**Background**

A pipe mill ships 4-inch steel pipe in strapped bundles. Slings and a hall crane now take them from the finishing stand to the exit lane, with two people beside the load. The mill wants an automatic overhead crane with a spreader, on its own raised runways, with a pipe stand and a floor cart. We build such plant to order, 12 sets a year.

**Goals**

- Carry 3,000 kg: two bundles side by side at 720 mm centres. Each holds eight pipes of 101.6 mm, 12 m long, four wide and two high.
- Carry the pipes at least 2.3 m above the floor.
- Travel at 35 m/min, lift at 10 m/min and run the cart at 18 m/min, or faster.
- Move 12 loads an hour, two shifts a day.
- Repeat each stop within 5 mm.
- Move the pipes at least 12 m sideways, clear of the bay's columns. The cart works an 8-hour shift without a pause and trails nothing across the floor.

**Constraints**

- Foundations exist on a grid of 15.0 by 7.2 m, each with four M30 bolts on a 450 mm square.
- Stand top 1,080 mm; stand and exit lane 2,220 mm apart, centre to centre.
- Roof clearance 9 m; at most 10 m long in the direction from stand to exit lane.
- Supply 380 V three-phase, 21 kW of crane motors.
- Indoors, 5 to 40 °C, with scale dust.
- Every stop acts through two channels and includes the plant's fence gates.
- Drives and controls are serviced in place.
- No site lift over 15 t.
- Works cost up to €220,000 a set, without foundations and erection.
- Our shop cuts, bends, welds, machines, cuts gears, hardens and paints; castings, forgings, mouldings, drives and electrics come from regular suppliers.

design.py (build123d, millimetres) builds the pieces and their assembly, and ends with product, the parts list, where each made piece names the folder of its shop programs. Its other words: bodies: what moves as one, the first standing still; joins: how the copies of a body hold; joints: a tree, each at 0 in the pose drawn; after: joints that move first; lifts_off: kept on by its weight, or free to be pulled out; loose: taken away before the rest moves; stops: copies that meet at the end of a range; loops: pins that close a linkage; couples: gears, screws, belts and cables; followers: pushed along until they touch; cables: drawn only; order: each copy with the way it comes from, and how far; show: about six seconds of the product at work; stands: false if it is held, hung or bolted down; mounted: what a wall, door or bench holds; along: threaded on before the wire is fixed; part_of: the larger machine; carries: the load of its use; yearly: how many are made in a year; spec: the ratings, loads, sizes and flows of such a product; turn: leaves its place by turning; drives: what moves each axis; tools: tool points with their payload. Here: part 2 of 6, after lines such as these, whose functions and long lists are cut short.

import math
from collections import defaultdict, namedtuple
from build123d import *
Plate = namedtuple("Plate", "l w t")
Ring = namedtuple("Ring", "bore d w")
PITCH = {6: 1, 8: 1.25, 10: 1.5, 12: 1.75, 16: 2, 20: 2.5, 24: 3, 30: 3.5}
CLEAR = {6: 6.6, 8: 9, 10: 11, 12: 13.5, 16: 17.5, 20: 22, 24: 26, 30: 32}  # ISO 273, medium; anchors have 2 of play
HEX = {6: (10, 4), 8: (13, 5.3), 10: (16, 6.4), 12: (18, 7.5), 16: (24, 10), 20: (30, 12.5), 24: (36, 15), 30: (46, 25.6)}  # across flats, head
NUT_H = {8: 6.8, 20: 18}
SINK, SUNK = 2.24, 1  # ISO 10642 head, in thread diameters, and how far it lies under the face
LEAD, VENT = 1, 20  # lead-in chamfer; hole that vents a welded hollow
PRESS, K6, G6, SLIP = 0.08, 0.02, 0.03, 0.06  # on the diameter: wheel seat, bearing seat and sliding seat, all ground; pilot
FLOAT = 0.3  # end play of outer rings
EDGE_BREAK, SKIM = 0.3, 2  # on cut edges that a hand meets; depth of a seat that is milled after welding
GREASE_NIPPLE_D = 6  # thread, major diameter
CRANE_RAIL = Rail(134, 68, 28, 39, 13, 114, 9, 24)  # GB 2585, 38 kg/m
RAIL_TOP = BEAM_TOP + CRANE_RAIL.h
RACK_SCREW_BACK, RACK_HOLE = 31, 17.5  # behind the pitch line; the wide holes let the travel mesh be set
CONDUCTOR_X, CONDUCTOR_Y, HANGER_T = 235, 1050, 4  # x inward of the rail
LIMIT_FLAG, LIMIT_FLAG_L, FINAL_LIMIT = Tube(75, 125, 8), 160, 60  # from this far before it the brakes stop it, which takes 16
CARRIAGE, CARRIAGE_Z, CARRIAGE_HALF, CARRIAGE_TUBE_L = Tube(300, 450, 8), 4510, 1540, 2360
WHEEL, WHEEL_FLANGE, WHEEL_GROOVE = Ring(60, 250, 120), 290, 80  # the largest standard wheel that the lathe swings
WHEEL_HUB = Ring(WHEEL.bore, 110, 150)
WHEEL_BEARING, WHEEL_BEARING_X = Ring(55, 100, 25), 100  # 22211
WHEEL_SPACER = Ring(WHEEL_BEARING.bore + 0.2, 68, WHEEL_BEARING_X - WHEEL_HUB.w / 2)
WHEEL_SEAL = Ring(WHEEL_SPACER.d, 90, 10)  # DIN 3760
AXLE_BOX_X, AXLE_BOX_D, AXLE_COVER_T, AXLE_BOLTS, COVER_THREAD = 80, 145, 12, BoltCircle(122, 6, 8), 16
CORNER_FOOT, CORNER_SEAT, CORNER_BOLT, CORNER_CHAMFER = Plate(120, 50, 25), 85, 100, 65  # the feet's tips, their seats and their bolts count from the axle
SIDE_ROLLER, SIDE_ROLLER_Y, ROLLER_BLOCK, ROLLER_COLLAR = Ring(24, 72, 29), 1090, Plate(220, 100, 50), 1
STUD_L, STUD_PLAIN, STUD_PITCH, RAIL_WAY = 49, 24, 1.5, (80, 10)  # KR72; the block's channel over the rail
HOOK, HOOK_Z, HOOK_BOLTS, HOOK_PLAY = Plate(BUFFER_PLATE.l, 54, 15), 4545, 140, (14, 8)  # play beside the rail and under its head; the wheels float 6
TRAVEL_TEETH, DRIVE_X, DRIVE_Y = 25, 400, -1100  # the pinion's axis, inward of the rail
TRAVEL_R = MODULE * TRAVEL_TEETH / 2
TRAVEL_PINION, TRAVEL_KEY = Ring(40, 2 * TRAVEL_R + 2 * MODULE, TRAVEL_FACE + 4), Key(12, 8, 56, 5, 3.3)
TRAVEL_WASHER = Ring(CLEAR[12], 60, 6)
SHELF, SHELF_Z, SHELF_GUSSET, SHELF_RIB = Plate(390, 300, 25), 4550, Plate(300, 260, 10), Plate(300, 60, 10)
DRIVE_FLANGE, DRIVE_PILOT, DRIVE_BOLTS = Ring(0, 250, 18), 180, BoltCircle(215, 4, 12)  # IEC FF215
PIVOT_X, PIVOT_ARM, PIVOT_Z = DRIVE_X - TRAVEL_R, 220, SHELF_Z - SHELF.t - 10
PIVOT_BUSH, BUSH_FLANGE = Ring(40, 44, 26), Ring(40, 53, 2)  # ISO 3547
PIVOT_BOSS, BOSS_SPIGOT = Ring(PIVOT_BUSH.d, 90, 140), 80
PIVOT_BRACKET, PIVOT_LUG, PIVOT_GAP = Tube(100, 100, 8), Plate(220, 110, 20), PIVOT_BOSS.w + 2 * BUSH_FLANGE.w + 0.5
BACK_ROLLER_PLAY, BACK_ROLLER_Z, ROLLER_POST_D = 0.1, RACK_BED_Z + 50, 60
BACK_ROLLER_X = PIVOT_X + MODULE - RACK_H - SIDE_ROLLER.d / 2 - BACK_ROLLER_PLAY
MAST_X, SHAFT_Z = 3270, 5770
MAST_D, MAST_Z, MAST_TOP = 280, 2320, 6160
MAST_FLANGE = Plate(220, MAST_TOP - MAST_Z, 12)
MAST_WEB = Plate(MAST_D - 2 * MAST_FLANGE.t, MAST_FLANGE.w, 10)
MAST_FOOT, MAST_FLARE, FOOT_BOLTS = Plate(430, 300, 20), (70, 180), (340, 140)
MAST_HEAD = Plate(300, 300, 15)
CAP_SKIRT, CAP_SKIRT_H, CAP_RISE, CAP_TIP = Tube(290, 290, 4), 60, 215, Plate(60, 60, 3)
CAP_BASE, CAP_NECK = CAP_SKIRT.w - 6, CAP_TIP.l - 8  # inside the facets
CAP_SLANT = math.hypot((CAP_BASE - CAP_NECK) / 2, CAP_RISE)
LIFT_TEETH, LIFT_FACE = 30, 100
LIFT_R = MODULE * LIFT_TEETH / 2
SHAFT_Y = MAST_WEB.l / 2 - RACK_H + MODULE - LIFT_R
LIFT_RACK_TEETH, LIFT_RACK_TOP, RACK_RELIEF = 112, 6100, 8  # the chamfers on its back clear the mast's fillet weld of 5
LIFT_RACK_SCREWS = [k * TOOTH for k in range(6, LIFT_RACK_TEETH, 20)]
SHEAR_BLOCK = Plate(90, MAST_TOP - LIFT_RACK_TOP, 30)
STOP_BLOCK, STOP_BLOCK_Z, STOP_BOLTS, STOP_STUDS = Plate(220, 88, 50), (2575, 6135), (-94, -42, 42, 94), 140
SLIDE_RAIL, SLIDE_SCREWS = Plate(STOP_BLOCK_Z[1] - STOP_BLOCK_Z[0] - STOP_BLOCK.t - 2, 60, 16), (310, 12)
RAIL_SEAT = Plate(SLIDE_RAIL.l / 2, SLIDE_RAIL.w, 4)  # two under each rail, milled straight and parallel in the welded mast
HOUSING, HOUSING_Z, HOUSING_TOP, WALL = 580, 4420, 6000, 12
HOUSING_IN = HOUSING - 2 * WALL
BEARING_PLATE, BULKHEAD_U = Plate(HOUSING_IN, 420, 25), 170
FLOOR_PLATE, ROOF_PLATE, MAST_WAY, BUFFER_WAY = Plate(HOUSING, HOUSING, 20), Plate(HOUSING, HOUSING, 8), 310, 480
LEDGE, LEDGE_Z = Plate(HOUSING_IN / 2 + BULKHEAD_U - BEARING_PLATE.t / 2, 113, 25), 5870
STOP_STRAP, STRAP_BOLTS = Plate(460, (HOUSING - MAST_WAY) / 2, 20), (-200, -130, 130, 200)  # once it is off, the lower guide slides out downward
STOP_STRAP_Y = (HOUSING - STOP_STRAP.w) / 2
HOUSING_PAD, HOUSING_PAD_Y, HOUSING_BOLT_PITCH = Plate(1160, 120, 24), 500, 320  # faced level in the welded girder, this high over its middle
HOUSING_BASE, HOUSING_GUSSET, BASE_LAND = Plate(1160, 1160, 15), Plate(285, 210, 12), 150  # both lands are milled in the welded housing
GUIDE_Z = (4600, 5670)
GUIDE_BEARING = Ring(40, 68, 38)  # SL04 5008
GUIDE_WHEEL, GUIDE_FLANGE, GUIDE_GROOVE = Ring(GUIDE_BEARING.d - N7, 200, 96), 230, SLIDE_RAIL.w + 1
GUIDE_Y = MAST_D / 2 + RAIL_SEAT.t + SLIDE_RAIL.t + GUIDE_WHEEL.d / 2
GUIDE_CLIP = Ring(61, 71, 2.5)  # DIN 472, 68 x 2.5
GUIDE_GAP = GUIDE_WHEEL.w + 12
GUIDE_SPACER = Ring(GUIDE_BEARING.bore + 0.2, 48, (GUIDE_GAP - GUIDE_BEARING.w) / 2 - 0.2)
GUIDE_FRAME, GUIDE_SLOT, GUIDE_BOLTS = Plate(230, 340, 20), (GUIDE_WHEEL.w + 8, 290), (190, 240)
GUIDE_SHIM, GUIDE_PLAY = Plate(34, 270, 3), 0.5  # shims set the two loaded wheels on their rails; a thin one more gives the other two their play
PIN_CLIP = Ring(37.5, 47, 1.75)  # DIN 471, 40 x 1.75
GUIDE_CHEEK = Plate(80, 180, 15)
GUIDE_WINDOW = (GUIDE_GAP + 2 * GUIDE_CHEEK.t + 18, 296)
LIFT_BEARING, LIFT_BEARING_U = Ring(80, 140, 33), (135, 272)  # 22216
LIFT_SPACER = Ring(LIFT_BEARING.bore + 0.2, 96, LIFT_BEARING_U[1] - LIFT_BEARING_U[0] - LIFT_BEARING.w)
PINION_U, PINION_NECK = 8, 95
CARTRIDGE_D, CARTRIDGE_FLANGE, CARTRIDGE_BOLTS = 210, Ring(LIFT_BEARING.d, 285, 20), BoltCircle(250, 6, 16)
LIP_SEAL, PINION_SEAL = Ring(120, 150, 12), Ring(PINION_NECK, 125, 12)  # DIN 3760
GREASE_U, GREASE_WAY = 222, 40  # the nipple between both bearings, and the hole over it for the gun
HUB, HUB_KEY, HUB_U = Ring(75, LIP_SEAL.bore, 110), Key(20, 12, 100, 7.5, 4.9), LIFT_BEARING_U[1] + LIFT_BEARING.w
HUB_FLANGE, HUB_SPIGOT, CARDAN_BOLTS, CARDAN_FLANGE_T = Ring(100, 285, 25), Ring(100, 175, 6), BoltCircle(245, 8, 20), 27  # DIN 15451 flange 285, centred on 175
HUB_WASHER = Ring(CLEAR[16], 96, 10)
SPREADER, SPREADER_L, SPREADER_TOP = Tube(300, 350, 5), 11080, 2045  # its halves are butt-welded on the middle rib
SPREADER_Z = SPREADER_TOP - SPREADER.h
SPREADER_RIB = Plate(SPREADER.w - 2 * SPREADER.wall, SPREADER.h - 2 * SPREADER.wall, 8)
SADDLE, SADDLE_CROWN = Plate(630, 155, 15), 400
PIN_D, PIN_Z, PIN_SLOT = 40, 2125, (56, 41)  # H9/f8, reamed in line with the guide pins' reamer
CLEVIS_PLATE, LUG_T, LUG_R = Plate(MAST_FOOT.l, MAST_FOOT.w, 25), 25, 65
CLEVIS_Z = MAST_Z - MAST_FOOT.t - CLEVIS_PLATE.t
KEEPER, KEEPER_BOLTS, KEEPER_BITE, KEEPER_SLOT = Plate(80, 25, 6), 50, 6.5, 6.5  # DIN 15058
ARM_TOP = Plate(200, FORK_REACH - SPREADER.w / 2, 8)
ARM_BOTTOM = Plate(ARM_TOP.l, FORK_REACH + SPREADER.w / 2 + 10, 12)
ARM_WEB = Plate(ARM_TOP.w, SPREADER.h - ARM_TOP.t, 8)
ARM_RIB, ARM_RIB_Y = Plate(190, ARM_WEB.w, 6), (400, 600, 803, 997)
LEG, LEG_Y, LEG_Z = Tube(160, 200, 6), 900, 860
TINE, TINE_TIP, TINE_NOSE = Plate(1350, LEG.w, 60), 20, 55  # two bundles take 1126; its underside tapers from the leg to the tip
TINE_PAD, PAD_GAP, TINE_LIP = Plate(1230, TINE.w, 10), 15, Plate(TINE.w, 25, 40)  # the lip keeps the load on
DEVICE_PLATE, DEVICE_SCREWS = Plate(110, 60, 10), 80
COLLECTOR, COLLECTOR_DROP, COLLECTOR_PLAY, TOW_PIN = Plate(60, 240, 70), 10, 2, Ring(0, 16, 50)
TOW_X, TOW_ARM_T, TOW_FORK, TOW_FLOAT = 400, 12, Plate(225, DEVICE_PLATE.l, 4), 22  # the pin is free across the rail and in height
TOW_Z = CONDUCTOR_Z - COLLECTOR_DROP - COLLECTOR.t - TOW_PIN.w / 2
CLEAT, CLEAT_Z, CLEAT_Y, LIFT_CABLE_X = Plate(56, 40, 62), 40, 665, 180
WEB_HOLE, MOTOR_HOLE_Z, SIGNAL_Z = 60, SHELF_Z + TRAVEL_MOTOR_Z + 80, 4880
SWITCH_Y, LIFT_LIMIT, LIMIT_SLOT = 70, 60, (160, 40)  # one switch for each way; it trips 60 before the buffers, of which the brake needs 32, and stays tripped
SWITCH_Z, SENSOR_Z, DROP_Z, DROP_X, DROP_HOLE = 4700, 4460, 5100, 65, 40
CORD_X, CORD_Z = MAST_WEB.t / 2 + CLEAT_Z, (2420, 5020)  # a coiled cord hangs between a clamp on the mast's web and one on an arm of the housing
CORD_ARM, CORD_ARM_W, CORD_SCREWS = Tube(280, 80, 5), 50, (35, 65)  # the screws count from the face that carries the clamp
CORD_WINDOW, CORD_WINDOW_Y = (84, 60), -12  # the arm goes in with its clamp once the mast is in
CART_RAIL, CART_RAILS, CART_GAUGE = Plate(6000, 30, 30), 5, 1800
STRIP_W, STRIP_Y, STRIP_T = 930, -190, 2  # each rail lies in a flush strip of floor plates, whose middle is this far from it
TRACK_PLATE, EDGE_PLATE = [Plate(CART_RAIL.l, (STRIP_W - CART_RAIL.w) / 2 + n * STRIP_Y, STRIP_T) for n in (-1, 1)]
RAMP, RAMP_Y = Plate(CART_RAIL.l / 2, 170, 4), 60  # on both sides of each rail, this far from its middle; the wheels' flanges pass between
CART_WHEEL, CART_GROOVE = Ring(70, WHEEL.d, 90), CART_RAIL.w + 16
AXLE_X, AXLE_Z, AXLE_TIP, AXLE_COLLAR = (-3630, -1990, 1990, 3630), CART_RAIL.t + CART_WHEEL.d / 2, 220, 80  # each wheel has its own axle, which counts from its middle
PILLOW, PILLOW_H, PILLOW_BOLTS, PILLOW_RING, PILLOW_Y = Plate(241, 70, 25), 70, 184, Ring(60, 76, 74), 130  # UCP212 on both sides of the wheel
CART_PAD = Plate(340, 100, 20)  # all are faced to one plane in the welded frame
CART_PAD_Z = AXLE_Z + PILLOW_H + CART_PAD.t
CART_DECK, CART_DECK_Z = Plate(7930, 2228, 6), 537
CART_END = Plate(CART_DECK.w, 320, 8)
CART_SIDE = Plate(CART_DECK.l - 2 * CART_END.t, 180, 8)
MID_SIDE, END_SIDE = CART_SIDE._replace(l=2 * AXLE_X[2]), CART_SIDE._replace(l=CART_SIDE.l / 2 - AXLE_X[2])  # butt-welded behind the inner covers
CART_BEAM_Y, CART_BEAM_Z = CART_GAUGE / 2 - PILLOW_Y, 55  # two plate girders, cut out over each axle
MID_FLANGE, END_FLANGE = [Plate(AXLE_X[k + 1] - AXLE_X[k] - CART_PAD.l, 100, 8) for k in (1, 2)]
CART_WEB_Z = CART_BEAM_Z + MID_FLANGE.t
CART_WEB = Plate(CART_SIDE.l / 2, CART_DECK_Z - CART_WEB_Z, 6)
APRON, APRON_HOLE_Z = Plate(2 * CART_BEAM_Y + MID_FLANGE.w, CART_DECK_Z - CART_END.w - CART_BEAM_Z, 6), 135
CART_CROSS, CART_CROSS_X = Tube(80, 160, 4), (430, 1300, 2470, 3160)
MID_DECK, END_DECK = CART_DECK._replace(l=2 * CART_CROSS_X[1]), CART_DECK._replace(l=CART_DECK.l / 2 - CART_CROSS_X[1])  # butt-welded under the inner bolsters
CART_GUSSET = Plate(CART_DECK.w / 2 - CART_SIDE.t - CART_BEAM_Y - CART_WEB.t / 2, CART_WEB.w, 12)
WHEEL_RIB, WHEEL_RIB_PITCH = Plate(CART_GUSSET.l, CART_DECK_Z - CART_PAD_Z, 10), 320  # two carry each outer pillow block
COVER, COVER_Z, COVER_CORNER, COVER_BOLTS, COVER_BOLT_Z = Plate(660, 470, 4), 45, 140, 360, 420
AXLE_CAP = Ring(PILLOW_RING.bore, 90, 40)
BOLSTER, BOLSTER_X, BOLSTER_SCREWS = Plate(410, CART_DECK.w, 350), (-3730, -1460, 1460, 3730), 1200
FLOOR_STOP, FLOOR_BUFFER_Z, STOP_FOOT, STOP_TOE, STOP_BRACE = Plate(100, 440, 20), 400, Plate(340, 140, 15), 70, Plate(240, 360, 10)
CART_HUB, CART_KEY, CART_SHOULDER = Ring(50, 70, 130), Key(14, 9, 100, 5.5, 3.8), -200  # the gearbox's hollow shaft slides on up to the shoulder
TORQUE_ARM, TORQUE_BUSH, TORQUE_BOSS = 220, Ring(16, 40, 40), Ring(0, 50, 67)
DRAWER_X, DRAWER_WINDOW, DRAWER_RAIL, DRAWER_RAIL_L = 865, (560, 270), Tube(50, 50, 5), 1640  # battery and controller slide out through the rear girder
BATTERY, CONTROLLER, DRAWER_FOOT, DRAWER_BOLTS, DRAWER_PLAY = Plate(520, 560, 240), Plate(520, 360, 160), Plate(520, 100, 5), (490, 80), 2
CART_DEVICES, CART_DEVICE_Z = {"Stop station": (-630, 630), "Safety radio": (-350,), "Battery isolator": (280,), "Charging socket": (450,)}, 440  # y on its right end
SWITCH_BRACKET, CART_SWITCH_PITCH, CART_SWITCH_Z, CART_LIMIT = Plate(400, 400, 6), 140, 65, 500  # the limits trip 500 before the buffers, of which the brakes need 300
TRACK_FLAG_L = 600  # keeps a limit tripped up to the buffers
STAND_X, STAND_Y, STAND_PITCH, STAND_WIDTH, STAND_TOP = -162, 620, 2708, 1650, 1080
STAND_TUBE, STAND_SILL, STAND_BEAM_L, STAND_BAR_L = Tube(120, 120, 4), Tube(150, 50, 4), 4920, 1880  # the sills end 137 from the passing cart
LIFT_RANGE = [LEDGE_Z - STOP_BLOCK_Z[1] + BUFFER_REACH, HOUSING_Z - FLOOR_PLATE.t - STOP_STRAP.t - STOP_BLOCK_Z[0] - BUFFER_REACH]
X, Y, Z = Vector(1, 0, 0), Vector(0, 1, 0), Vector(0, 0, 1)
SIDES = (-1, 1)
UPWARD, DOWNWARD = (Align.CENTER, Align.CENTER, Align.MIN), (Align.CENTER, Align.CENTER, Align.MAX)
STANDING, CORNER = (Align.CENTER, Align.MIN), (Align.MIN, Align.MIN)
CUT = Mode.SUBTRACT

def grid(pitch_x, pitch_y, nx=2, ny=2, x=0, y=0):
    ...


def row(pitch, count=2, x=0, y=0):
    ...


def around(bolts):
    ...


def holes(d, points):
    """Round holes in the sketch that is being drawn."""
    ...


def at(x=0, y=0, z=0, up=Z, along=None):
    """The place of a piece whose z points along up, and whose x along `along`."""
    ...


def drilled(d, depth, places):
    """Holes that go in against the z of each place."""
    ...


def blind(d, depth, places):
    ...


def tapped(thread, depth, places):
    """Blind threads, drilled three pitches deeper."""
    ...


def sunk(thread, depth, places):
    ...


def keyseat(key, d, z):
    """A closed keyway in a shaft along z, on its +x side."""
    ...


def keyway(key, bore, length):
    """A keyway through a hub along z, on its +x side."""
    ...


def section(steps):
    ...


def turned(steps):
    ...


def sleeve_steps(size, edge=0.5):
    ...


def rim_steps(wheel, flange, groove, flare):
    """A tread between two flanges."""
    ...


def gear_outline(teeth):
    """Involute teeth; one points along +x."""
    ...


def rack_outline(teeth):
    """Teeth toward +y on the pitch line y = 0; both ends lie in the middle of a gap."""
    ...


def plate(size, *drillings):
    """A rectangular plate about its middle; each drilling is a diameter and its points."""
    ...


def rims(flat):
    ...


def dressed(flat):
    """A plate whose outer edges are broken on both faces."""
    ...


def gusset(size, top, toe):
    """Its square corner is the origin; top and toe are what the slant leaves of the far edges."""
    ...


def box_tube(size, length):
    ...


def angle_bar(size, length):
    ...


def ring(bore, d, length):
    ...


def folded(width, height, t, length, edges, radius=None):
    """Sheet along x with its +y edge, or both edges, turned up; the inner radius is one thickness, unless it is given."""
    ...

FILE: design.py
def make_swing_plate():
    """Its origin is the pinion's axis, and x points to the rail."""
    nose, heel, eye, half = DRIVE_X - CARRIAGE.w / 2 - SHELF.l, DRIVE_X - BACK_ROLLER_X + 40, PIVOT_BOSS.d / 2 + 15, SHELF.w / 2
    with BuildPart() as swing:
        with BuildSketch() as outline:
            Polygon((nose, -half), (heel, -half), (heel, half - 50), (TRAVEL_R + eye, PIVOT_ARM - eye), (TRAVEL_R + eye, PIVOT_ARM + eye), (TRAVEL_R - eye, PIVOT_ARM + eye),
                    (nose, half - 40), align=None)
            chamfer(outline.vertices().group_by(Axis.Y)[0], 40)
            holes(DRIVE_PILOT, [(0, 0)])
            holes(CLEAR[DRIVE_BOLTS.thread], around(DRIVE_BOLTS))
            holes(BOSS_SPIGOT + 0.5, [(TRAVEL_R, PIVOT_ARM)])
        extrude(amount=SHELF.t / 2, both=True)
    return swing.part


BOSS_SHOULDER = SHELF_Z - PIVOT_Z - BUSH_FLANGE.w
PIVOT_BOSS_STEPS = [(PIVOT_BOSS.bore, 0, LEAD), (BOSS_SPIGOT, 0, LEAD), (BOSS_SPIGOT, BOSS_SHOULDER), (PIVOT_BOSS.d, BOSS_SHOULDER, 0.5), (PIVOT_BOSS.d, PIVOT_BOSS.w, LEAD),
                    (PIVOT_BOSS.bore, PIVOT_BOSS.w, LEAD)]


def make_pivot_boss():
    return turned(PIVOT_BOSS_STEPS)


def make_roller_post():
    with BuildPart() as stem:
        Cylinder(ROLLER_POST_D / 2, SHELF_Z - SHELF.t - BACK_ROLLER_Z, align=UPWARD)
        drilled(SIDE_ROLLER.bore, STUD_L + 3, [at(up=-Z)])
        blind(SIDE_ROLLER.bore - STUD_PITCH, STUD_L + 8, [at(up=-Z)])
    return stem.part


def make_pivot_bracket():
    return box_tube(PIVOT_BRACKET, PIVOT_GAP)


def make_pivot_lug():
    with BuildPart() as lug:
        with BuildSketch() as outline:
            with Locations((PIVOT_X - CARRIAGE.w / 2, 0)):
                Rectangle(PIVOT_LUG.l, PIVOT_LUG.w, align=(Align.MAX, Align.CENTER))
            chamfer(outline.vertices().group_by(Axis.X)[0], 25)
            holes(PIVOT_BUSH.bore, [(0, 0)])
            holes(VENT, [(PIVOT_X - (CARRIAGE.w + PIVOT_BRACKET.w) / 2, 0)])
        extrude(amount=PIVOT_LUG.t / 2, both=True)
    return lug.part


PIN_HEAD, PIN_GROOVE, CLIP_PLAY = Ring(0, 48, 7), PIN_CLIP.w + 0.25, 0.5


def pin_steps(d, half):
    """A headed pin about the middle of its grip."""
    tip = half + PIN_HEAD.w
    return [(0, -tip), (PIN_HEAD.d, -tip, LEAD), (PIN_HEAD.d, -half, 0.5), (d, -half), (d, tip, LEAD), (0, tip)]


def clipped_pin(d, half):
    with BuildPart() as pin:
        revolve(section(pin_steps(d, half)), Axis.Z)
        with BuildSketch(Plane.XY.offset(half + CLIP_PLAY)):
            Circle(PIN_CLIP.d / 2)
            Circle(PIN_CLIP.bore / 2, mode=CUT)
        extrude(amount=PIN_GROOVE, mode=CUT)
    return pin.part


PIVOT_PIN = (PIVOT_BUSH.bore - G6, PIVOT_GAP / 2 + PIVOT_LUG.t)


def make_pivot_pin():
    return clipped_pin(*PIVOT_PIN)


def make_tow_arm():
    """Reaches from the right carriage over the rack and down"""
    near, far = [TOW_X - CARRIAGE.w / 2 + n * DEVICE_PLATE.w / 2 for n in SIDES]
    foot = TOW_Z + TOW_FORK.t / 2 + DEVICE_PLATE.t - CARRIAGE_Z
    with BuildPart() as arm:
        with BuildSketch():
            Polygon((0, 20), (near - 40, 20), (near, -20), (near, foot), (far, foot), (far, 40), (far - 80, 120), (0, 120), align=None)
        extrude(amount=TOW_ARM_T / 2, both=True)
    return arm.part


def make_towing_fork():
    """Its slot takes the collector's pin"""
    root, half = DEVICE_PLATE.w / 2, TOW_FORK.w / 2
    tip = TOW_FORK.l - root
    with BuildPart() as fork:
        with BuildSketch():
            Polygon((-root, -half), (root, -half), (tip, -25), (tip, 25), (root, half), (-root, half), align=None)
            with Locations((tip, 0)):
                SlotCenterToCenter(2 * (tip - TOW_X + CONDUCTOR_X + TOW_FLOAT), TOW_PIN.d + 0.5, mode=CUT)
            holes(CLEAR[6], grid(0, DEVICE_SCREWS, 1, 2))
        extrude(amount=TOW_FORK.t / 2, both=True)
    return fork.part


def make_rail_hook():
    """Reaches under the rail's head, so that the bridge can't lift off."""
    beside, under = HOOK_PLAY
    tip, leg, slope = CRANE_RAIL.web / 2 + beside, CRANE_RAIL.head / 2 + beside, 2 * (CRANE_RAIL.neck - CRANE_RAIL.side) / (CRANE_RAIL.head - CRANE_RAIL.web)
    toe = RAIL_TOP - CRANE_RAIL.neck + beside * slope - under - HOOK_Z
    with BuildPart() as hook:
        with BuildSketch():
            RectangleRounded(HOOK.l, HOOK.w, 10)
            Polygon((leg, 0), (leg, toe + (leg - tip) * slope), (tip, toe), (tip, toe - 35), (leg + 45, toe - 35), (leg + 45, 0), align=None)
            holes(CLEAR[16], row(HOOK_BOLTS))
        extrude(amount=HOOK.t / 2, both=True)
    return hook.part


HUB_END, BEARING_END, BOX_FACE = WHEEL_HUB.w / 2, WHEEL_BEARING_X + WHEEL_BEARING.w, AXLE_BOX_X + CORNER_FOOT.w
BRIDGE_WHEEL_STEPS = [(WHEEL.bore, -HUB_END, LEAD), (WHEEL_HUB.d, -HUB_END, 2), (WHEEL_HUB.d, -WHEEL.w / 2), *rim_steps(WHEEL, WHEEL_FLANGE, WHEEL_GROOVE, 3),
                      (WHEEL_HUB.d, WHEEL.w / 2), (WHEEL_HUB.d, HUB_END, 2), (WHEEL.bore, HUB_END, LEAD)]
WHEEL_SHAFT_HALF = [(WHEEL.bore + PRESS, HUB_END, LEAD), (WHEEL_BEARING.bore + K6, HUB_END), (WHEEL_BEARING.bore + K6, BEARING_END + 3, LEAD), (0, BEARING_END + 3)]
WHEEL_SHAFT_STEPS = [(s[0], -s[1], *s[2:]) for s in WHEEL_SHAFT_HALF[::-1]] + WHEEL_SHAFT_HALF
WHEEL_SEAL_X = WHEEL_BEARING_X - 4 - WHEEL_SEAL.w
AXLE_BOX_BORES = [(WHEEL_BEARING.d, WHEEL_BEARING_X - FLOAT), (WHEEL_SEAL.d, WHEEL_SEAL_X), (WHEEL_SEAL.d - 10, AXLE_BOX_X)]  # diameter and floor of each step
AXLE_COVER_STEPS = [(0, BEARING_END + 8), (WHEEL_BEARING.d - 10, BEARING_END + 8), (WHEEL_BEARING.d - 10, BEARING_END + FLOAT, 0.5), (WHEEL_BEARING.d - SLIP, BEARING_END + FLOAT, LEAD),
                    (WHEEL_BEARING.d - SLIP, BOX_FACE), (AXLE_BOX_D, BOX_FACE, LEAD), (AXLE_BOX_D, BOX_FACE + AXLE_COVER_T, 2), (0, BOX_FACE + AXLE_COVER_T)]


def flanged(steps, bolts, d=None):
    """A turned piece with a circle of holes through its flange."""
    with BuildPart() as piece:
        revolve(section(steps), Axis.Z)
        ends = [s[1] for s in steps]
        drilled(d or CLEAR[bolts.thread], max(ends) - min(ends), [at(x, y, max(ends)) for x, y in around(bolts)])
    return piece.part


def make_bridge_wheel():
    return turned(BRIDGE_WHEEL_STEPS)


def make_wheel_shaft():
    return turned(WHEEL_SHAFT_STEPS)


def make_wheel_spacer():
    return turned(sleeve_steps(WHEEL_SPACER))


def corner_outline(stock=0):
    """Round about the axle, with one seat toward +y and one toward -x; it is symmetric, and so fits both sides of a wheel."""
    r, seat, under, tip = AXLE_BOX_D / 2, CORNER_SEAT + stock, CORNER_SEAT - CORNER_FOOT.t, CORNER_FOOT.l
    half = [(r, 0), (r, under), (tip, under), (tip, seat), (CORNER_CHAMFER - CORNER_SEAT + stock, seat)]
    with BuildSketch() as outline:
        with BuildLine():
            Polyline(*half, *[(-y, -x) for x, y in half[::-1]])
            CenterArc((0, 0), r, -90, 90)
        make_face()
        fillet([outline.vertices().sort_by_distance(root)[0] for root in ((r, under, 0), (-under, -r, 0))], 5)
    return outline.sketch


CORNER_MIDDLE = AXLE_BOX_X + CORNER_FOOT.w / 2
CORNER_SEATS = [at(CORNER_BOLT, CORNER_SEAT, CORNER_MIDDLE, -Y, X), at(-CORNER_SEAT, -CORNER_BOLT, CORNER_MIDDLE, X, -Y)]  # at each foot's bolt, with z toward its head


def make_corner_bearing_box():
    with BuildPart() as box:
        extrude(Pos(0, 0, AXLE_BOX_X) * corner_outline(), CORNER_FOOT.w, dir=Z)
        for d, floor in AXLE_BOX_BORES:
            drilled(d, BOX_FACE - floor, [at(z=BOX_FACE)])
        for d, _ in AXLE_BOX_BORES[:2]:
            chamfer(box.edges().filter_by(GeomType.CIRCLE).filter_by(lambda edge: math.isclose(2 * edge.radius, d)).group_by(Axis.Z)[-1], LEAD)
        drilled(CLEAR[16], CORNER_FOOT.t, [seat * Pos(0, 0, CORNER_FOOT.t) for seat in CORNER_SEATS])
        tapped(AXLE_BOLTS.thread, COVER_THREAD, [at(x, y, BOX_FACE) for x, y in around(AXLE_BOLTS)])
    return box.part


def make_axle_cover():
    with BuildPart() as cover:
        add(flanged(AXLE_COVER_STEPS, AXLE_BOLTS))
        drilled(GREASE_NIPPLE_D, 2 * AXLE_COVER_T, [at(z=BOX_FACE + AXLE_COVER_T)])
    return cover.part


TRAVEL_PINION_STEPS = [(TRAVEL_PINION.bore, 0, LEAD), (TRAVEL_PINION.d, 0), (TRAVEL_PINION.d, TRAVEL_PINION.w), (TRAVEL_PINION.bore, TRAVEL_PINION.w, LEAD)]


def make_travel_pinion():
    with BuildPart() as pinion:
        extrude(gear_outline(TRAVEL_TEETH), TRAVEL_PINION.w, dir=Z)
        Hole(TRAVEL_PINION.bore / 2)
        chamfer(pinion.edges().filter_by(GeomType.CIRCLE).group_by(SortBy.RADIUS)[0], LEAD)
        keyway(TRAVEL_KEY, TRAVEL_PINION.bore, TRAVEL_PINION.w)
    return pinion.part


def make_pinion_washer():
    return ring(*TRAVEL_WASHER)


# ---------------------------------------------------------------- Lift housings and drive

def make_housing_face():
    with BuildPart() as wall:
        with BuildSketch():
            Rectangle(HOUSING, HOUSING_TOP - HOUSING_Z, align=STANDING)
            for z in GUIDE_Z:
                with Locations((0, z - HOUSING_Z)):
                    RectangleRounded(*GUIDE_WINDOW, 30, mode=CUT)
                holes(12, grid(*GUIDE_BOLTS, y=z - HOUSING_Z))
            Rectangle(GUIDE_WINDOW[0], GUIDE_Z[0] - HOUSING_Z, align=STANDING, mode=CUT)  # the lower guide's way out
        extrude(amount=WALL / 2, both=True)
    return wall.part


MAST_DEVICES = [("Laser sensor", 0, SENSOR_Z), *[("Lift limit switch", e * SWITCH_Y, SWITCH_Z) for e in SIDES], ("Junction box", 0, SIGNAL_Z)]


def make_housing_outer_wall():
    with BuildPart() as wall:
        with BuildSketch():
            Rectangle(HOUSING_IN, HOUSING_TOP - HOUSING_Z, align=STANDING)
            for _, y, z in MAST_DEVICES:
                holes(6, row(DEVICE_SCREWS, x=y, y=z - HOUSING_Z))
            holes(DROP_HOLE, [(0, DROP_Z - HOUSING_Z), *row(2 * SWITCH_Y, y=SWITCH_Z - HOUSING_Z)])
            with Locations((CORD_WINDOW_Y, CORD_Z[1] - HOUSING_Z)):
                RectangleRounded(*CORD_WINDOW, 5, mode=CUT)
            holes(6, [(-CLEAT_Z - off, CORD_Z[1] - HOUSING_Z) for off in CORD_SCREWS])
        extrude(amount=WALL / 2, both=True)
    return wall.part


def make_cord_arm():
    """Reaches through the outer wall into the mast's recess"""
    with BuildPart() as arm:
        add(folded(*CORD_ARM, CORD_ARM_W, 1))
        drilled(CLEAR[6], CORD_ARM.wall, [at(0, CORD_ARM.w / 2, off, Y) for off in CORD_SCREWS])
    return arm.part


INNER_WALL = Plate(HOUSING_IN, HOUSING_TOP - BEARING_PLATE.w - HOUSING_Z, WALL)


def make_housing_inner_wall():
    return plate(INNER_WALL)


def make_bearing_plate():
    with BuildPart() as wall:
        with BuildSketch():
            with Locations((-SHAFT_Y, HOUSING_TOP - SHAFT_Z)):
                Rectangle(BEARING_PLATE.l, BEARING_PLATE.w, align=(Align.CENTER, Align.MAX))
            holes(CARTRIDGE_D, [(0, 0)])
            holes(CARTRIDGE_BOLTS.thread, around(CARTRIDGE_BOLTS))
        extrude(amount=BEARING_PLATE.t / 2, both=True)
    return wall.part


def make_housing_floor():
    """One of two halves, between which the lower guides pass."""
    with BuildPart() as floor:
        with BuildSketch():
            with Locations((FLOOR_PLATE.l / 2, 0)):
                Rectangle((FLOOR_PLATE.l - GUIDE_WINDOW[0]) / 2, FLOOR_PLATE.w, align=(Align.MAX, Align.CENTER))
            RectangleRounded(MAST_WAY, MAST_WAY, 10, mode=CUT)
            holes(12, [(x, e * STOP_STRAP_Y) for x in STRAP_BOLTS if x > 0 for e in SIDES])
        extrude(amount=FLOOR_PLATE.t / 2, both=True)
    return floor.part


def make_stop_strap():
    with BuildPart() as strap:
        with BuildSketch():
            Rectangle(STOP_STRAP.l, STOP_STRAP.w)
            with Locations((0, -STOP_STRAP.w / 2)):
                RectangleRounded(SLIDE_RAIL.w + 14, 30, 10, mode=CUT)
            holes(CLEAR[12], [(x, 0) for x in STRAP_BOLTS])
        extrude(amount=STOP_STRAP.t / 2, both=True)
    return strap.part


def make_housing_roof():
    with BuildPart() as roof:
        with BuildSketch():
            Rectangle(ROOF_PLATE.l, ROOF_PLATE.w)
            RectangleRounded(MAST_WAY, BUFFER_WAY, 10, mode=CUT)
            holes(GREASE_WAY, [(GREASE_U, SHAFT_Y)])
        extrude(amount=ROOF_PLATE.t / 2, both=True)
    return dressed(roof.part)


def make_stop_ledge():
    return plate(LEDGE)


HOUSING_HOLES = grid(HOUSING_BOLT_PITCH, 2 * HOUSING_PAD_Y, 4, 2)


def make_housing_base():
    with BuildPart() as base:
        with BuildSketch():
            RectangleRounded(HOUSING_BASE.l, HOUSING_BASE.w, 20)
            Rectangle(HOUSING, HOUSING, mode=CUT)
            holes(CLEAR[20], HOUSING_HOLES)
        extrude(amount=HOUSING_BASE.t / 2, both=True)
        chamfer(rims(base), EDGE_BREAK)
        with Locations(*[(0, e * (HOUSING_BASE.w - BASE_LAND) / 2, -HOUSING_BASE.t / 2) for e in SIDES]):
            Box(HOUSING_BASE.l, BASE_LAND, SKIM, align=UPWARD, mode=CUT)
    return base.part


def make_housing_gusset():
    return gusset(HOUSING_GUSSET, 190, 60)


def make_guide_frame():
    with BuildPart() as frame:
        with BuildSketch():
            RectangleRounded(GUIDE_FRAME.l, GUIDE_FRAME.w, 40)
            RectangleRounded(*GUIDE_SLOT, 36, mode=CUT)
            holes(CLEAR[12], grid(*GUIDE_BOLTS))
        extrude(amount=GUIDE_FRAME.t / 2, both=True)
    return frame.part


def make_guide_shim():
    """Slotted, so that it pulls out sideways once the bolts are slack."""
    with BuildPart() as shim:
        with BuildSketch():
            Rectangle(GUIDE_SHIM.l, GUIDE_SHIM.w)
            with Locations(*grid(0, GUIDE_BOLTS[1], 1, 2, -GUIDE_SHIM.l / 2)):
                SlotCenterToCenter(GUIDE_SHIM.l, CLEAR[12], mode=CUT)
        extrude(amount=GUIDE_SHIM.t / 2, both=True)
    return shim.part


def make_thin_shim():
    return plate(GUIDE_SHIM._replace(t=GUIDE_PLAY), (CLEAR[12], grid(0, GUIDE_BOLTS[1], 1, 2)))


def make_guide_cheek():
    with BuildPart() as cheek:
        with BuildSketch() as outline:
            with Locations((HOUSING / 2 + GUIDE_SHIM.t - GUIDE_Y, 0)):
                Rectangle(GUIDE_CHEEK.l, GUIDE_CHEEK.w, align=(Align.MAX, Align.CENTER))
            chamfer(outline.vertices().group_by(Axis.X)[0], 40)
            holes(GUIDE_BEARING.bore, [(0, 0)])
        extrude(amount=GUIDE_CHEEK.t / 2, both=True)
    return cheek.part


GUIDE_SEAT, GUIDE_PIN = GUIDE_BEARING.w / 2, (GUIDE_BEARING.bore + K6, GUIDE_GAP / 2 + GUIDE_CHEEK.t)
CLIP_GROOVE = GUIDE_CLIP.w + 0.15
GUIDE_WHEEL_STEPS = [(GUIDE_CLIP.bore, -GUIDE_WHEEL.w / 2, LEAD), *rim_steps(GUIDE_WHEEL, GUIDE_FLANGE, GUIDE_GROOVE, 1), (GUIDE_WHEEL.bore, GUIDE_WHEEL.w / 2, LEAD),
                     (GUIDE_WHEEL.bore, GUIDE_SEAT + CLIP_GROOVE), (GUIDE_CLIP.d, GUIDE_SEAT + CLIP_GROOVE), (GUIDE_CLIP.d, GUIDE_SEAT), (GUIDE_WHEEL.bore, GUIDE_SEAT),
                     (GUIDE_WHEEL.bore, -GUIDE_SEAT), (GUIDE_CLIP.bore, -GUIDE_SEAT)]


def make_guide_wheel():
    return turned(GUIDE_WHEEL_STEPS)


def make_guide_pin():
    return clipped_pin(*GUIDE_PIN)


def make_guide_spacer():
    return turned(sleeve_steps(GUIDE_SPACER))


PINION_END, COVER_U = HUB_U + HUB.w - 2, HOUSING / 2 + CARTRIDGE_FLANGE.w
COVER_FACE, RING_CLEAR = COVER_U + CARTRIDGE_FLANGE.w, LIFT_BEARING.d - 14
PINION_SHAFT_STEPS = [(PINION_NECK, PINION_U + LIFT_FACE), (PINION_NECK, LIFT_BEARING_U[0], LEAD), (LIFT_BEARING.bore + K6, LIFT_BEARING_U[0]),
                      (LIFT_BEARING.bore + K6, HUB_U - 1, LEAD), (HUB.bore + K6, HUB_U - 1), (HUB.bore + K6, PINION_END, LEAD), (0, PINION_END)]
PINION_SEAL_U = LIFT_BEARING_U[0] - 2 - PINION_SEAL.w
CARTRIDGE_STEPS = [(PINION_SEAL.d - 12, PINION_SEAL_U - 4, 0.5), (CARTRIDGE_D - SLIP, PINION_SEAL_U - 4, LEAD), (CARTRIDGE_D - SLIP, HOUSING / 2),
                   (CARTRIDGE_FLANGE.d, HOUSING / 2, LEAD), (CARTRIDGE_FLANGE.d, COVER_U, LEAD), (LIFT_BEARING.d, COVER_U, LEAD), (LIFT_BEARING.d, LIFT_BEARING_U[0]),
                   (PINION_SEAL.d, LIFT_BEARING_U[0], LEAD), (PINION_SEAL.d, PINION_SEAL_U), (PINION_SEAL.d - 12, PINION_SEAL_U)]
CARTRIDGE_COVER_STEPS = [(RING_CLEAR, HUB_U + FLOAT, 0.5), (LIFT_BEARING.d - SLIP, HUB_U + FLOAT, LEAD), (LIFT_BEARING.d - SLIP, COVER_U), (CARTRIDGE_FLANGE.d, COVER_U, LEAD),
                         (CARTRIDGE_FLANGE.d, COVER_FACE, 2), (LIP_SEAL.d, COVER_FACE, LEAD), (LIP_SEAL.d, COVER_FACE - LIP_SEAL.w - 1), (RING_CLEAR, COVER_FACE - LIP_SEAL.w - 1)]
HUB_FACE = HUB.w + HUB_FLANGE.w

HUB_STEPS = [(HUB.bore, 0, LEAD), (LIFT_SPACER.d, 0, 0.5), (LIFT_SPACER.d, 4), (HUB.d, 4, 2), (HUB.d, HUB.w), (HUB_FLANGE.d, HUB.w, LEAD), (HUB_FLANGE.d, HUB_FACE, LEAD),
             (HUB_SPIGOT.d - SLIP, HUB_FACE), (HUB_SPIGOT.d - SLIP, HUB_FACE + HUB_SPIGOT.w, LEAD), (HUB_SPIGOT.bore, HUB_FACE + HUB_SPIGOT.w, LEAD), (HUB_FLANGE.bore, HUB.w),
             (HUB.bore, HUB.w, 0.5)]


def make_lift_pinion():
    with BuildPart() as pinion:
        extrude(Pos(0, 0, PINION_U) * gear_outline(LIFT_TEETH), LIFT_FACE, dir=Z)
        revolve(section([(0, PINION_U + LIFT_FACE), *PINION_SHAFT_STEPS]), Axis.Z)
        keyseat(HUB_KEY, HUB.bore, HUB_U + HUB.w / 2 - 1)
        tapped(16, 30, [at(z=PINION_END)])
    return pinion.part


def make_cartridge():
    with BuildPart() as cartridge:
        add(flanged(CARTRIDGE_STEPS, CARTRIDGE_BOLTS))
        mouth = [at(0, CARTRIDGE_D / 2, GREASE_U, Y)]
        drilled(GREASE_NIPPLE_D - PITCH[GREASE_NIPPLE_D], CARTRIDGE_D / 2, mouth)
        drilled(GREASE_NIPPLE_D, 2 * GREASE_NIPPLE_D, mouth)
    return cartridge.part


def make_cartridge_cover():
    return flanged(CARTRIDGE_COVER_STEPS, CARTRIDGE_BOLTS)


def make_lift_spacer():
    return turned(sleeve_steps(LIFT_SPACER))


def make_coupling_hub():
    with BuildPart() as hub:
        add(flanged(HUB_STEPS, CARDAN_BOLTS, CARDAN_BOLTS.thread))
        keyway(HUB_KEY, HUB.bore, HUB.w)
    return hub.part


def make_hub_washer():
    return ring(*HUB_WASHER)


# ---------------------------------------------------------------- Masts

SLIDE_RAIL_Z = sum(STOP_BLOCK_Z) / 2
SLIDE_HOLES = [(x, (-1) ** k * 13) for k, (x, _) in enumerate(row(*SLIDE_SCREWS))]  # staggered, so that the tips pass the web
LIFT_RACK_Y = SHAFT_Y + LIFT_R  # pitch line


def make_mast_flange():
    half = [(MAST_FOOT.l / 2, 0), (MAST_FOOT.l / 2, MAST_FLARE[0]), (MAST_FLANGE.l / 2, MAST_FLARE[1]), (MAST_FLANGE.l / 2, MAST_FLANGE.w)]
    with BuildPart() as flange:
        with BuildSketch():
            Polygon(*half, *[(-x, y) for x, y in half[::-1]], align=None)
            holes(10, [(x, SLIDE_RAIL_Z - MAST_Z + y) for y, x in SLIDE_HOLES])
            for z in STOP_BLOCK_Z:
                holes(12, [(x, z - MAST_Z) for x in STOP_BOLTS])
        extrude(amount=MAST_FLANGE.t / 2, both=True)
    return flange.part


def make_mast_web():
    with BuildPart() as web:
        with BuildSketch():
            Rectangle(MAST_WEB.l, MAST_WEB.w, align=STANDING)
            holes(CLEAR[12], [(LIFT_RACK_Y + RACK_SCREW_BACK, LIFT_RACK_TOP - down - MAST_Z) for down in LIFT_RACK_SCREWS])
            with Locations(*[(e * SWITCH_Y, SWITCH_Z - MAST_Z - limit + e * (LIFT_LIMIT - LIMIT_SLOT[0] / 2)) for e, limit in zip(SIDES, LIFT_RANGE)]):
                SlotOverall(*LIMIT_SLOT, rotation=90, mode=CUT)  # a limit switch opens where it sees no steel
        extrude(amount=MAST_WEB.t / 2, both=True)
    return web.part


def make_mast_foot():
    return plate(MAST_FOOT, (CLEAR[20], grid(*FOOT_BOLTS)), (DROP_HOLE, row(2 * DROP_X)))


def make_mast_head():
    return plate(MAST_HEAD, (VENT, row(2 * DROP_X)))  # vents of the cap


def make_cap_skirt():
    return box_tube(CAP_SKIRT, CAP_SKIRT_H)


def make_cap_facet():
    with BuildPart() as facet:
        with BuildSketch():
            Polygon((-CAP_BASE / 2, 0), (CAP_BASE / 2, 0), (CAP_NECK / 2, CAP_SLANT), (-CAP_NECK / 2, CAP_SLANT), align=None)
        extrude(amount=CAP_TIP.t)
    return facet.part


def make_cap_tip():
    return plate(CAP_TIP)


def make_shear_block():
    return plate(SHEAR_BLOCK)


def make_lift_rack():
    with BuildPart() as rack:
        extrude(rack_outline(LIFT_RACK_TEETH), LIFT_FACE / 2, both=True)
        chamfer(rack.edges().filter_by(Axis.X).group_by(Axis.Y)[0], RACK_RELIEF)
        tapped(12, 24, [at(x, -RACK_SCREW_BACK, s * LIFT_FACE / 2, Z * s) for x in LIFT_RACK_SCREWS for s in SIDES])  # both sides, so that it fits either mast
    return rack.part


def make_slide_rail():
    with BuildPart() as slide:
        Box(*SLIDE_RAIL)
        sunk(10, SLIDE_RAIL.t, [at(x, y, SLIDE_RAIL.t / 2) for x, y in SLIDE_HOLES])
    return slide.part


def make_rail_seat():
    return plate(RAIL_SEAT, (CLEAR[10], [(x - RAIL_SEAT.l / 2, y) for x, y in SLIDE_HOLES if x > 0]))


STUD_Y = 7  # the buffers stand toward the block's free edge


def make_stop_block():
    with BuildPart() as block:
        Box(*STOP_BLOCK)
        drilled(CLEAR[12], STOP_BLOCK.w, [at(x, STOP_BLOCK.w / 2, 0, Y) for x in STOP_BOLTS])
        tapped(12, 24, [at(x, y, STOP_BLOCK.t / 2) for x, y in row(STOP_STUDS, y=STUD_Y)])
    return block.part


def make_clevis_plate():
    return plate(CLEVIS_PLATE, (20, grid(*FOOT_BOLTS)), (DROP_HOLE, row(2 * DROP_X)))


def make_clevis_lug():
    top, half = CLEVIS_Z - PIN_Z, CLEVIS_PLATE.l / 2 - 25
    with BuildPart() as lug:
        with BuildSketch():
            Polygon((-LUG_R, -LUG_R), (LUG_R, -LUG_R), (half, top / 2), (half, top), (-half, top), (-half, top / 2), align=None)
            holes(PIN_D, [(0, 0)])
        extrude(amount=LUG_T / 2, both=True)
    return lug.part


# ---------------------------------------------------------------- Spreader and forks

KEEPER_Y = PIN_D / 2 - KEEPER_BITE + KEEPER.w / 2  # under the pin, on its unloaded side


def make_spreader_flange():
    return dressed(plate(Plate(SPREADER_L / 2, SPREADER.w, SPREADER.wall)))


def make_spreader_web():
    return plate(Plate(SPREADER_L / 2, SPREADER_RIB.w, SPREADER.wall))


def make_spreader_rib():
    with BuildPart() as rib:
        with BuildSketch() as outline:
            Rectangle(SPREADER_RIB.l, SPREADER_RIB.w)
            chamfer(outline.vertices(), 8)  # vents the box
        extrude(amount=SPREADER_RIB.t / 2, both=True)
    return rib.part


def make_saddle():
    low = SPREADER_TOP - PIN_Z
    half = [(SADDLE.l / 2, low), (SADDLE.l / 2, low + 20), (SADDLE_CROWN / 2, low + SADDLE.w)]
    with BuildPart() as saddle:
        with BuildSketch():
            Polygon(*half, *[(-x, y) for x, y in half[::-1]], align=None)
            holes(PIN_D, [(0, 0)])
            holes(10, row(KEEPER_BOLTS, y=-KEEPER_Y))
        extrude(amount=SADDLE.t / 2, both=True)
    return saddle.part


def make_slotted_saddle():
    with BuildPart() as saddle:
        add(make_saddle())
        with BuildSketch():
            with Locations((0, (PIN_D - PIN_SLOT[1]) / 2)):
                SlotOverall(*PIN_SLOT)
        extrude(amount=SADDLE.t, both=True, mode=CUT)
    return saddle.part


def make_keeper_plate():
    return plate(KEEPER, (CLEAR[10], row(KEEPER_BOLTS)))


def make_arm_top():
    return plate(ARM_TOP)


def make_arm_bottom():
    return dressed(plate(ARM_BOTTOM))


def make_arm_web():
    with BuildPart() as web:
        with BuildSketch():
            Rectangle(ARM_WEB.l, ARM_WEB.w, align=CORNER)
            with Locations(*[(y - SPREADER.w / 2, ARM_WEB.w) for y in ARM_RIB_Y]):
                Rectangle(ARM_RIB.t + 0.2, ARM_WEB.w, mode=CUT)  # halved with the ribs
        extrude(amount=ARM_WEB.t / 2, both=True)
    return web.part


def make_arm_rib():
    with BuildPart() as rib:
        with BuildSketch():
            Rectangle(ARM_RIB.l, ARM_RIB.w, align=STANDING)
            Rectangle(ARM_WEB.t + 0.2, ARM_RIB.w + 1, mode=CUT)
        extrude(amount=ARM_RIB.t / 2, both=True)
    return rib.part


def make_fork_leg():
    return box_tube(LEG, SPREADER_Z - ARM_BOTTOM.t - LEG_Z - TINE.t)


TINE_L = TINE.l + LEG.h  # it runs on under the leg


def make_fork_tine():
    """It lies on its side; the load rests on its +y face."""
    nose = TINE_TIP / 2 * math.tan(math.radians(TINE_NOSE))
    with BuildPart() as tine:
        with BuildSketch():
            Polygon((0, 0), (LEG.h, 0), (TINE_L, TINE.t - TINE_TIP), (TINE_L, TINE.t - TINE_TIP / 2), (TINE_L - nose, TINE.t), (0, TINE.t), align=None)
        extrude(amount=TINE.w / 2, both=True)
    return tine.part


def make_tine_lip():
    return plate(TINE_LIP)


def make_tine_pad():
    with BuildPart() as pad:
        Box(*TINE_PAD)
    return pad.part


# ---------------------------------------------------------------- Cart and stand

BOLSTER_HOLES = [p for x in BOLSTER_X for p in grid(0, BOLSTER_SCREWS, 1, 2, x)]
FLOOR_ANCHORS = grid(STOP_FOOT.l - STOP_TOE, STOP_FOOT.w - 56)
CART_SIDE_Z = CART_DECK_Z - CART_SIDE.w / 2
CART_WHEEL_STEPS = [(CART_WHEEL.bore, -CART_WHEEL.w / 2, LEAD), *rim_steps(CART_WHEEL, WHEEL_FLANGE, CART_GROOVE, 3), (CART_WHEEL.bore, CART_WHEEL.w / 2, LEAD)]
JOURNAL, JOURNAL_Z, WHEEL_SEAT, WHEEL_LEAD = PILLOW_RING.bore - G6, PILLOW_Y - PILLOW_RING.w / 2, CART_WHEEL.bore + PRESS, CART_WHEEL.bore - 0.5
WHEEL_KEY_Z, CART_DRIVE_Z = 20, CART_SHOULDER - CART_HUB.w / 2  # the wheel finds its key on the loose lead, and is then pressed up to the collar
AXLE_TAIL, DRIVE_TAIL = -PILLOW_Y - 45, CART_SHOULDER - CART_HUB.w + 2
AXLE_STEPS = [(JOURNAL, -JOURNAL_Z), (AXLE_COLLAR, -JOURNAL_Z, LEAD), (AXLE_COLLAR, -CART_WHEEL.w / 2, 0.5), (WHEEL_SEAT, -CART_WHEEL.w / 2), (WHEEL_SEAT, CART_WHEEL.w / 2),
              (WHEEL_LEAD, CART_WHEEL.w / 2 + 3), (WHEEL_LEAD, JOURNAL_Z, LEAD), (JOURNAL, JOURNAL_Z), (JOURNAL, AXLE_TIP, LEAD), (0, AXLE_TIP)]
CART_AXLE_STEPS = [(0, AXLE_TAIL), (JOURNAL, AXLE_TAIL, LEAD), *AXLE_STEPS]
DRIVE_AXLE_STEPS = [(0, DRIVE_TAIL), (CART_HUB.bore - G6, DRIVE_TAIL, LEAD), (CART_HUB.bore - G6, CART_SHOULDER), (JOURNAL, CART_SHOULDER, LEAD), *AXLE_STEPS]
AXLE_CAP_STEPS = [(0, 0), (AXLE_CAP.bore + 0.2, 0), (AXLE_CAP.bore + 0.2, -25, LEAD), (AXLE_CAP.d, -25, LEAD), (AXLE_CAP.d, AXLE_CAP.w - 25, 6), (0, AXLE_CAP.w - 25)]


def make_track_plate():
    return dressed(plate(TRACK_PLATE))


def make_track_edge_plate():
    return dressed(plate(EDGE_PLATE))


def make_rail_ramp():
    """Bent plate: its leg stands beside the flanges' groove, and its slope falls from the rail's height to the floor plate."""
    t, height = RAMP.t, CART_RAIL.t - STRIP_T
    with BuildPart() as ramp:
        with BuildSketch() as outline:
            Polygon((0, 0), (t, 0), (t, (height - t) * (1 - t / RAMP.w)), (RAMP.w, 0), (RAMP.w, t), (0, height), align=None)
            fillet([outline.vertices().sort_by(Axis.Y)[-2]], t)
            fillet([outline.vertices().sort_by(Axis.Y)[-1]], 2 * t)
        extrude(amount=RAMP.l / 2, both=True)
    return ramp.part


def make_cart_rail():
    return plate(CART_RAIL)


def make_station_flag():
    return plate(CART_RAIL._replace(l=LIMIT_FLAG_L))


def make_track_flag():
    return plate(CART_RAIL._replace(l=TRACK_FLAG_L))


def make_cart_deck():
    return dressed(plate(MID_DECK))


def make_cart_end_deck():
    return dressed(plate(END_DECK, (CLEAR[12], [(x - (MID_DECK.l + END_DECK.l) / 2, y) for x, y in BOLSTER_HOLES if x > 0])))


DRAWER_RAIL_X = BATTERY.l / 2 + DRAWER_PLAY + DRAWER_RAIL.wall  # the angles' heels, from a drawer's middle
DRAWER_RAIL_Y = CART_WEB.t / 2 - CART_BEAM_Y  # their front ends
DRAWER_HOLES = row(DRAWER_BOLTS[0], y=DRAWER_BOLTS[1])


def make_drawer_rail():
    """Both legs have the hole, so that it fits either side."""
    across, along = DRAWER_RAIL_X - DRAWER_BOLTS[0] / 2, CART_BEAM_Y + DRAWER_BOLTS[1] - DRAWER_RAIL_Y
    with BuildPart() as angle:
        add(angle_bar(DRAWER_RAIL, DRAWER_RAIL_L))
        drilled(CLEAR[8], DRAWER_RAIL.wall, [at(across, 0, along, -Y), at(0, across, along, -X)])
    return angle.part


SWITCH_BRACKET_Z = CART_SWITCH_Z - 20 + SWITCH_BRACKET.w / 2


def make_switch_bracket():
    return plate(SWITCH_BRACKET, *[(6, row(DEVICE_SCREWS, x=x, y=CART_SWITCH_Z - SWITCH_BRACKET_Z)) for x, _ in row(CART_SWITCH_PITCH, 3)])


def make_cart_web():
    """Half of a girder's web; x counts from the cart's middle."""
    with BuildPart() as web:
        with BuildSketch():
            Rectangle(CART_WEB.l, CART_WEB.w, align=CORNER)
            with Locations(*[(x, 0) for x in AXLE_X if x > 0]):
                Rectangle(CART_PAD.l, CART_PAD_Z - CART_WEB_Z, align=STANDING, mode=CUT)
        extrude(amount=CART_WEB.t / 2, both=True)
    return web.part


def make_cart_rear_web():
    with BuildPart() as web:
        add(make_cart_web())
        with BuildSketch():
            with Locations((DRAWER_X, 0)):
                RectangleRounded(DRAWER_WINDOW[0], 2 * DRAWER_WINDOW[1], 30)
        extrude(amount=CART_WEB.t, both=True, mode=CUT)
    return web.part


def make_cart_flange():
    return plate(MID_FLANGE)


def make_cart_end_flange():
    return plate(END_FLANGE)


def make_cart_apron():
    return plate(APRON)


APRON_Z, APRON_HOLES = CART_BEAM_Z + APRON.w / 2, [y for places in CART_DEVICES.values() for y in places]


def make_cable_apron():
    return plate(APRON, (WEB_HOLE, [(y, APRON_HOLE_Z - APRON_Z) for y in APRON_HOLES]))


def make_cart_cross_beam():
    return box_tube(CART_CROSS, 2 * CART_BEAM_Y - CART_WEB.t)


COVER_HOLES = [p for x in AXLE_X for p in row(COVER_BOLTS, x=x, y=COVER_BOLT_Z)]


def side_plate(size, middle):
    return dressed(plate(size, (8, [(x - middle, z - CART_SIDE_Z) for x, z in COVER_HOLES if abs(x - middle) < size.l / 2])))


def make_cart_side():
    return side_plate(MID_SIDE, 0)


def make_cart_end_side():
    return side_plate(END_SIDE, (MID_SIDE.l + END_SIDE.l) / 2)


def make_cart_end():
    return plate(CART_END)


def make_cart_gusset():
    return gusset(CART_GUSSET, 40, CART_SIDE.w)


def make_cart_pad():
    return plate(CART_PAD, (16, row(PILLOW_BOLTS)))


def make_wheel_rib():
    return plate(WHEEL_RIB)


def make_torque_boss():
    with BuildPart() as boss:
        Cylinder(TORQUE_BOSS.d / 2, TORQUE_BOSS.w, align=UPWARD)
        tapped(16, 25, [at(z=TORQUE_BOSS.w)])
    return boss.part


def make_floor_stop():
    return plate(FLOOR_STOP, (20, [(0, FLOOR_BUFFER_Z - STOP_FOOT.t - FLOOR_STOP.w / 2)]))


def make_floor_stop_foot():
    return plate(STOP_FOOT, (CLEAR[16], FLOOR_ANCHORS))


def make_floor_stop_brace():
    return gusset(STOP_BRACE, 30, 30)


def make_cart_axle(steps=CART_AXLE_STEPS):
    with BuildPart() as axle:
        revolve(section(steps), Axis.Z)
        keyseat(HUB_KEY, CART_WHEEL.bore, WHEEL_KEY_Z)
        tapped(12, 20, [at(z=AXLE_TIP)])
    return axle.part


def make_drive_axle():
    with BuildPart() as axle:
        add(make_cart_axle(DRIVE_AXLE_STEPS))
        keyseat(CART_KEY, CART_HUB.bore, CART_DRIVE_Z)
        tapped(12, 26, [at(z=DRIVE_TAIL, up=-Z)])
    return axle.part


def make_cart_wheel():
    with BuildPart() as wheel:
        revolve(section(CART_WHEEL_STEPS), Axis.Z)
        keyway(HUB_KEY, CART_WHEEL.bore, CART_WHEEL.w)
    return wheel.part


def make_axle_cap():
    with BuildPart() as cap:
        revolve(section(AXLE_CAP_STEPS), Axis.Z)
        Hole(CLEAR[12] / 2)
    return cap.part


def make_wheel_cover():
    with BuildPart() as cover:
        with BuildSketch() as outline:
            with Locations((0, COVER_Z - AXLE_Z)):
                Rectangle(COVER.l, COVER.w, align=STANDING)
            chamfer(outline.vertices(), COVER_CORNER)
            holes(AXLE_CAP.d + 6, [(0, 0)])
            holes(CLEAR[8], row(COVER_BOLTS, y=COVER_BOLT_Z - AXLE_Z))
        extrude(amount=COVER.t / 2, both=True)
    return cover.part


def make_bolster():
    with BuildPart() as bolster:
        Box(*BOLSTER, align=UPWARD)
        blind(8, 100, [at(0, s * BOLSTER_SCREWS / 2, 0, -Z) for s in SIDES])
    return bolster.part


STAND_SILL_TOP = STAND_TUBE.h + STAND_SILL.h


def make_stand_beam():
    return box_tube(STAND_TUBE, STAND_BEAM_L)


def make_stand_sill():
    return box_tube(STAND_SILL, STAND_BAR_L)


def make_stand_post():
    return box_tube(STAND_TUBE, STAND_TOP - STAND_TUBE.h - STAND_SILL_TOP)


def make_stand_bar():
    return box_tube(STAND_TUBE, STAND_BAR_L)


# ---------------------------------------------------------------- Bought parts

def make_bolt(thread, length):
    with BuildPart() as bolt:
        with BuildSketch():
            RegularPolygon(HEX[thread][0] / 2, 6, major_radius=False)
        extrude(amount=HEX[thread][1])
        Cylinder(thread / 2, length, align=DOWNWARD)
    return bolt.part


def make_anchor(thread, grip):
    with BuildPart() as anchor:
        add(make_bolt(thread, grip))
        Cylinder(thread / 2, 1.3 * thread, align=UPWARD)
    return anchor.part


def socket(thread, top):
    with BuildSketch(Plane.XY.offset(top)) as hexagon:
        RegularPolygon(0.4 * thread, 6, major_radius=False)
    extrude(hexagon.sketch, -0.45 * thread, mode=CUT)


def make_cap_screw(thread, length):
    with BuildPart() as screw:
        Cylinder(HEX[thread][0] / 2, thread, align=UPWARD)
        Cylinder(thread / 2, length, align=DOWNWARD)
        socket(thread, thread)
    return screw.part


def make_sunk_screw(thread, length):
    with BuildPart() as screw:
        revolve(section([(0, -length), (thread, -length), (thread, -(SINK - 1) * thread / 2), (SINK * thread, 0), (0, 0)]), Axis.Z)
        socket(0.75 * thread, 0)
    return screw.part


def make_nut(thread):
    with BuildPart() as nut:
        with BuildSketch():
            RegularPolygon(HEX[thread][0] / 2, 6, major_radius=False)
            holes(thread, [(0, 0)])
        extrude(amount=NUT_H[thread])
    return nut.part


def make_key(key):
    """As it lies in a shaft along z, with its underside at x = 0."""
    with BuildPart() as piece:
        with BuildSketch(Plane((0, 0, 0), Z, X)):
            SlotOverall(key.l, key.w)
        extrude(amount=key.h)
    return piece.part


def make_inner_ring(size):
    shoulder, race = size.bore + 0.3 * (size.d - size.bore), size.d - 0.3 * (size.d - size.bore)
    return turned([(size.bore, 0, LEAD), (shoulder, 0), (shoulder, 2), (race - 0.05, 2), (race - 0.05, size.w - 2), (shoulder, size.w - 2), (shoulder, size.w), (size.bore, size.w, LEAD)])


def make_outer_ring(size):
    race = size.d - 0.3 * (size.d - size.bore)
    return turned([(race - 3, 0), (size.d, 0, LEAD), (size.d, size.w, LEAD), (race - 3, size.w), (race - 3, size.w - 1.95), (race, size.w - 1.95), (race, 1.95), (race - 3, 1.95)])


def make_circlip(size=GUIDE_CLIP):
    with BuildPart() as clip:
        add(ring(*size))
        Box(size.d, size.d / 5, size.w, align=(Align.MIN, Align.CENTER, Align.MIN), mode=CUT)
    return clip.part


def make_lip_seal(s=LIP_SEAL):
    return turned([(s.bore, 2), (s.bore + 5, 2), (s.bore + 8, s.w - 3), (s.d - 5, s.w - 3), (s.d - 5, 0), (s.d, 0, LEAD), (s.d, s.w), (s.bore + 4, s.w), (s.bore, 4)])
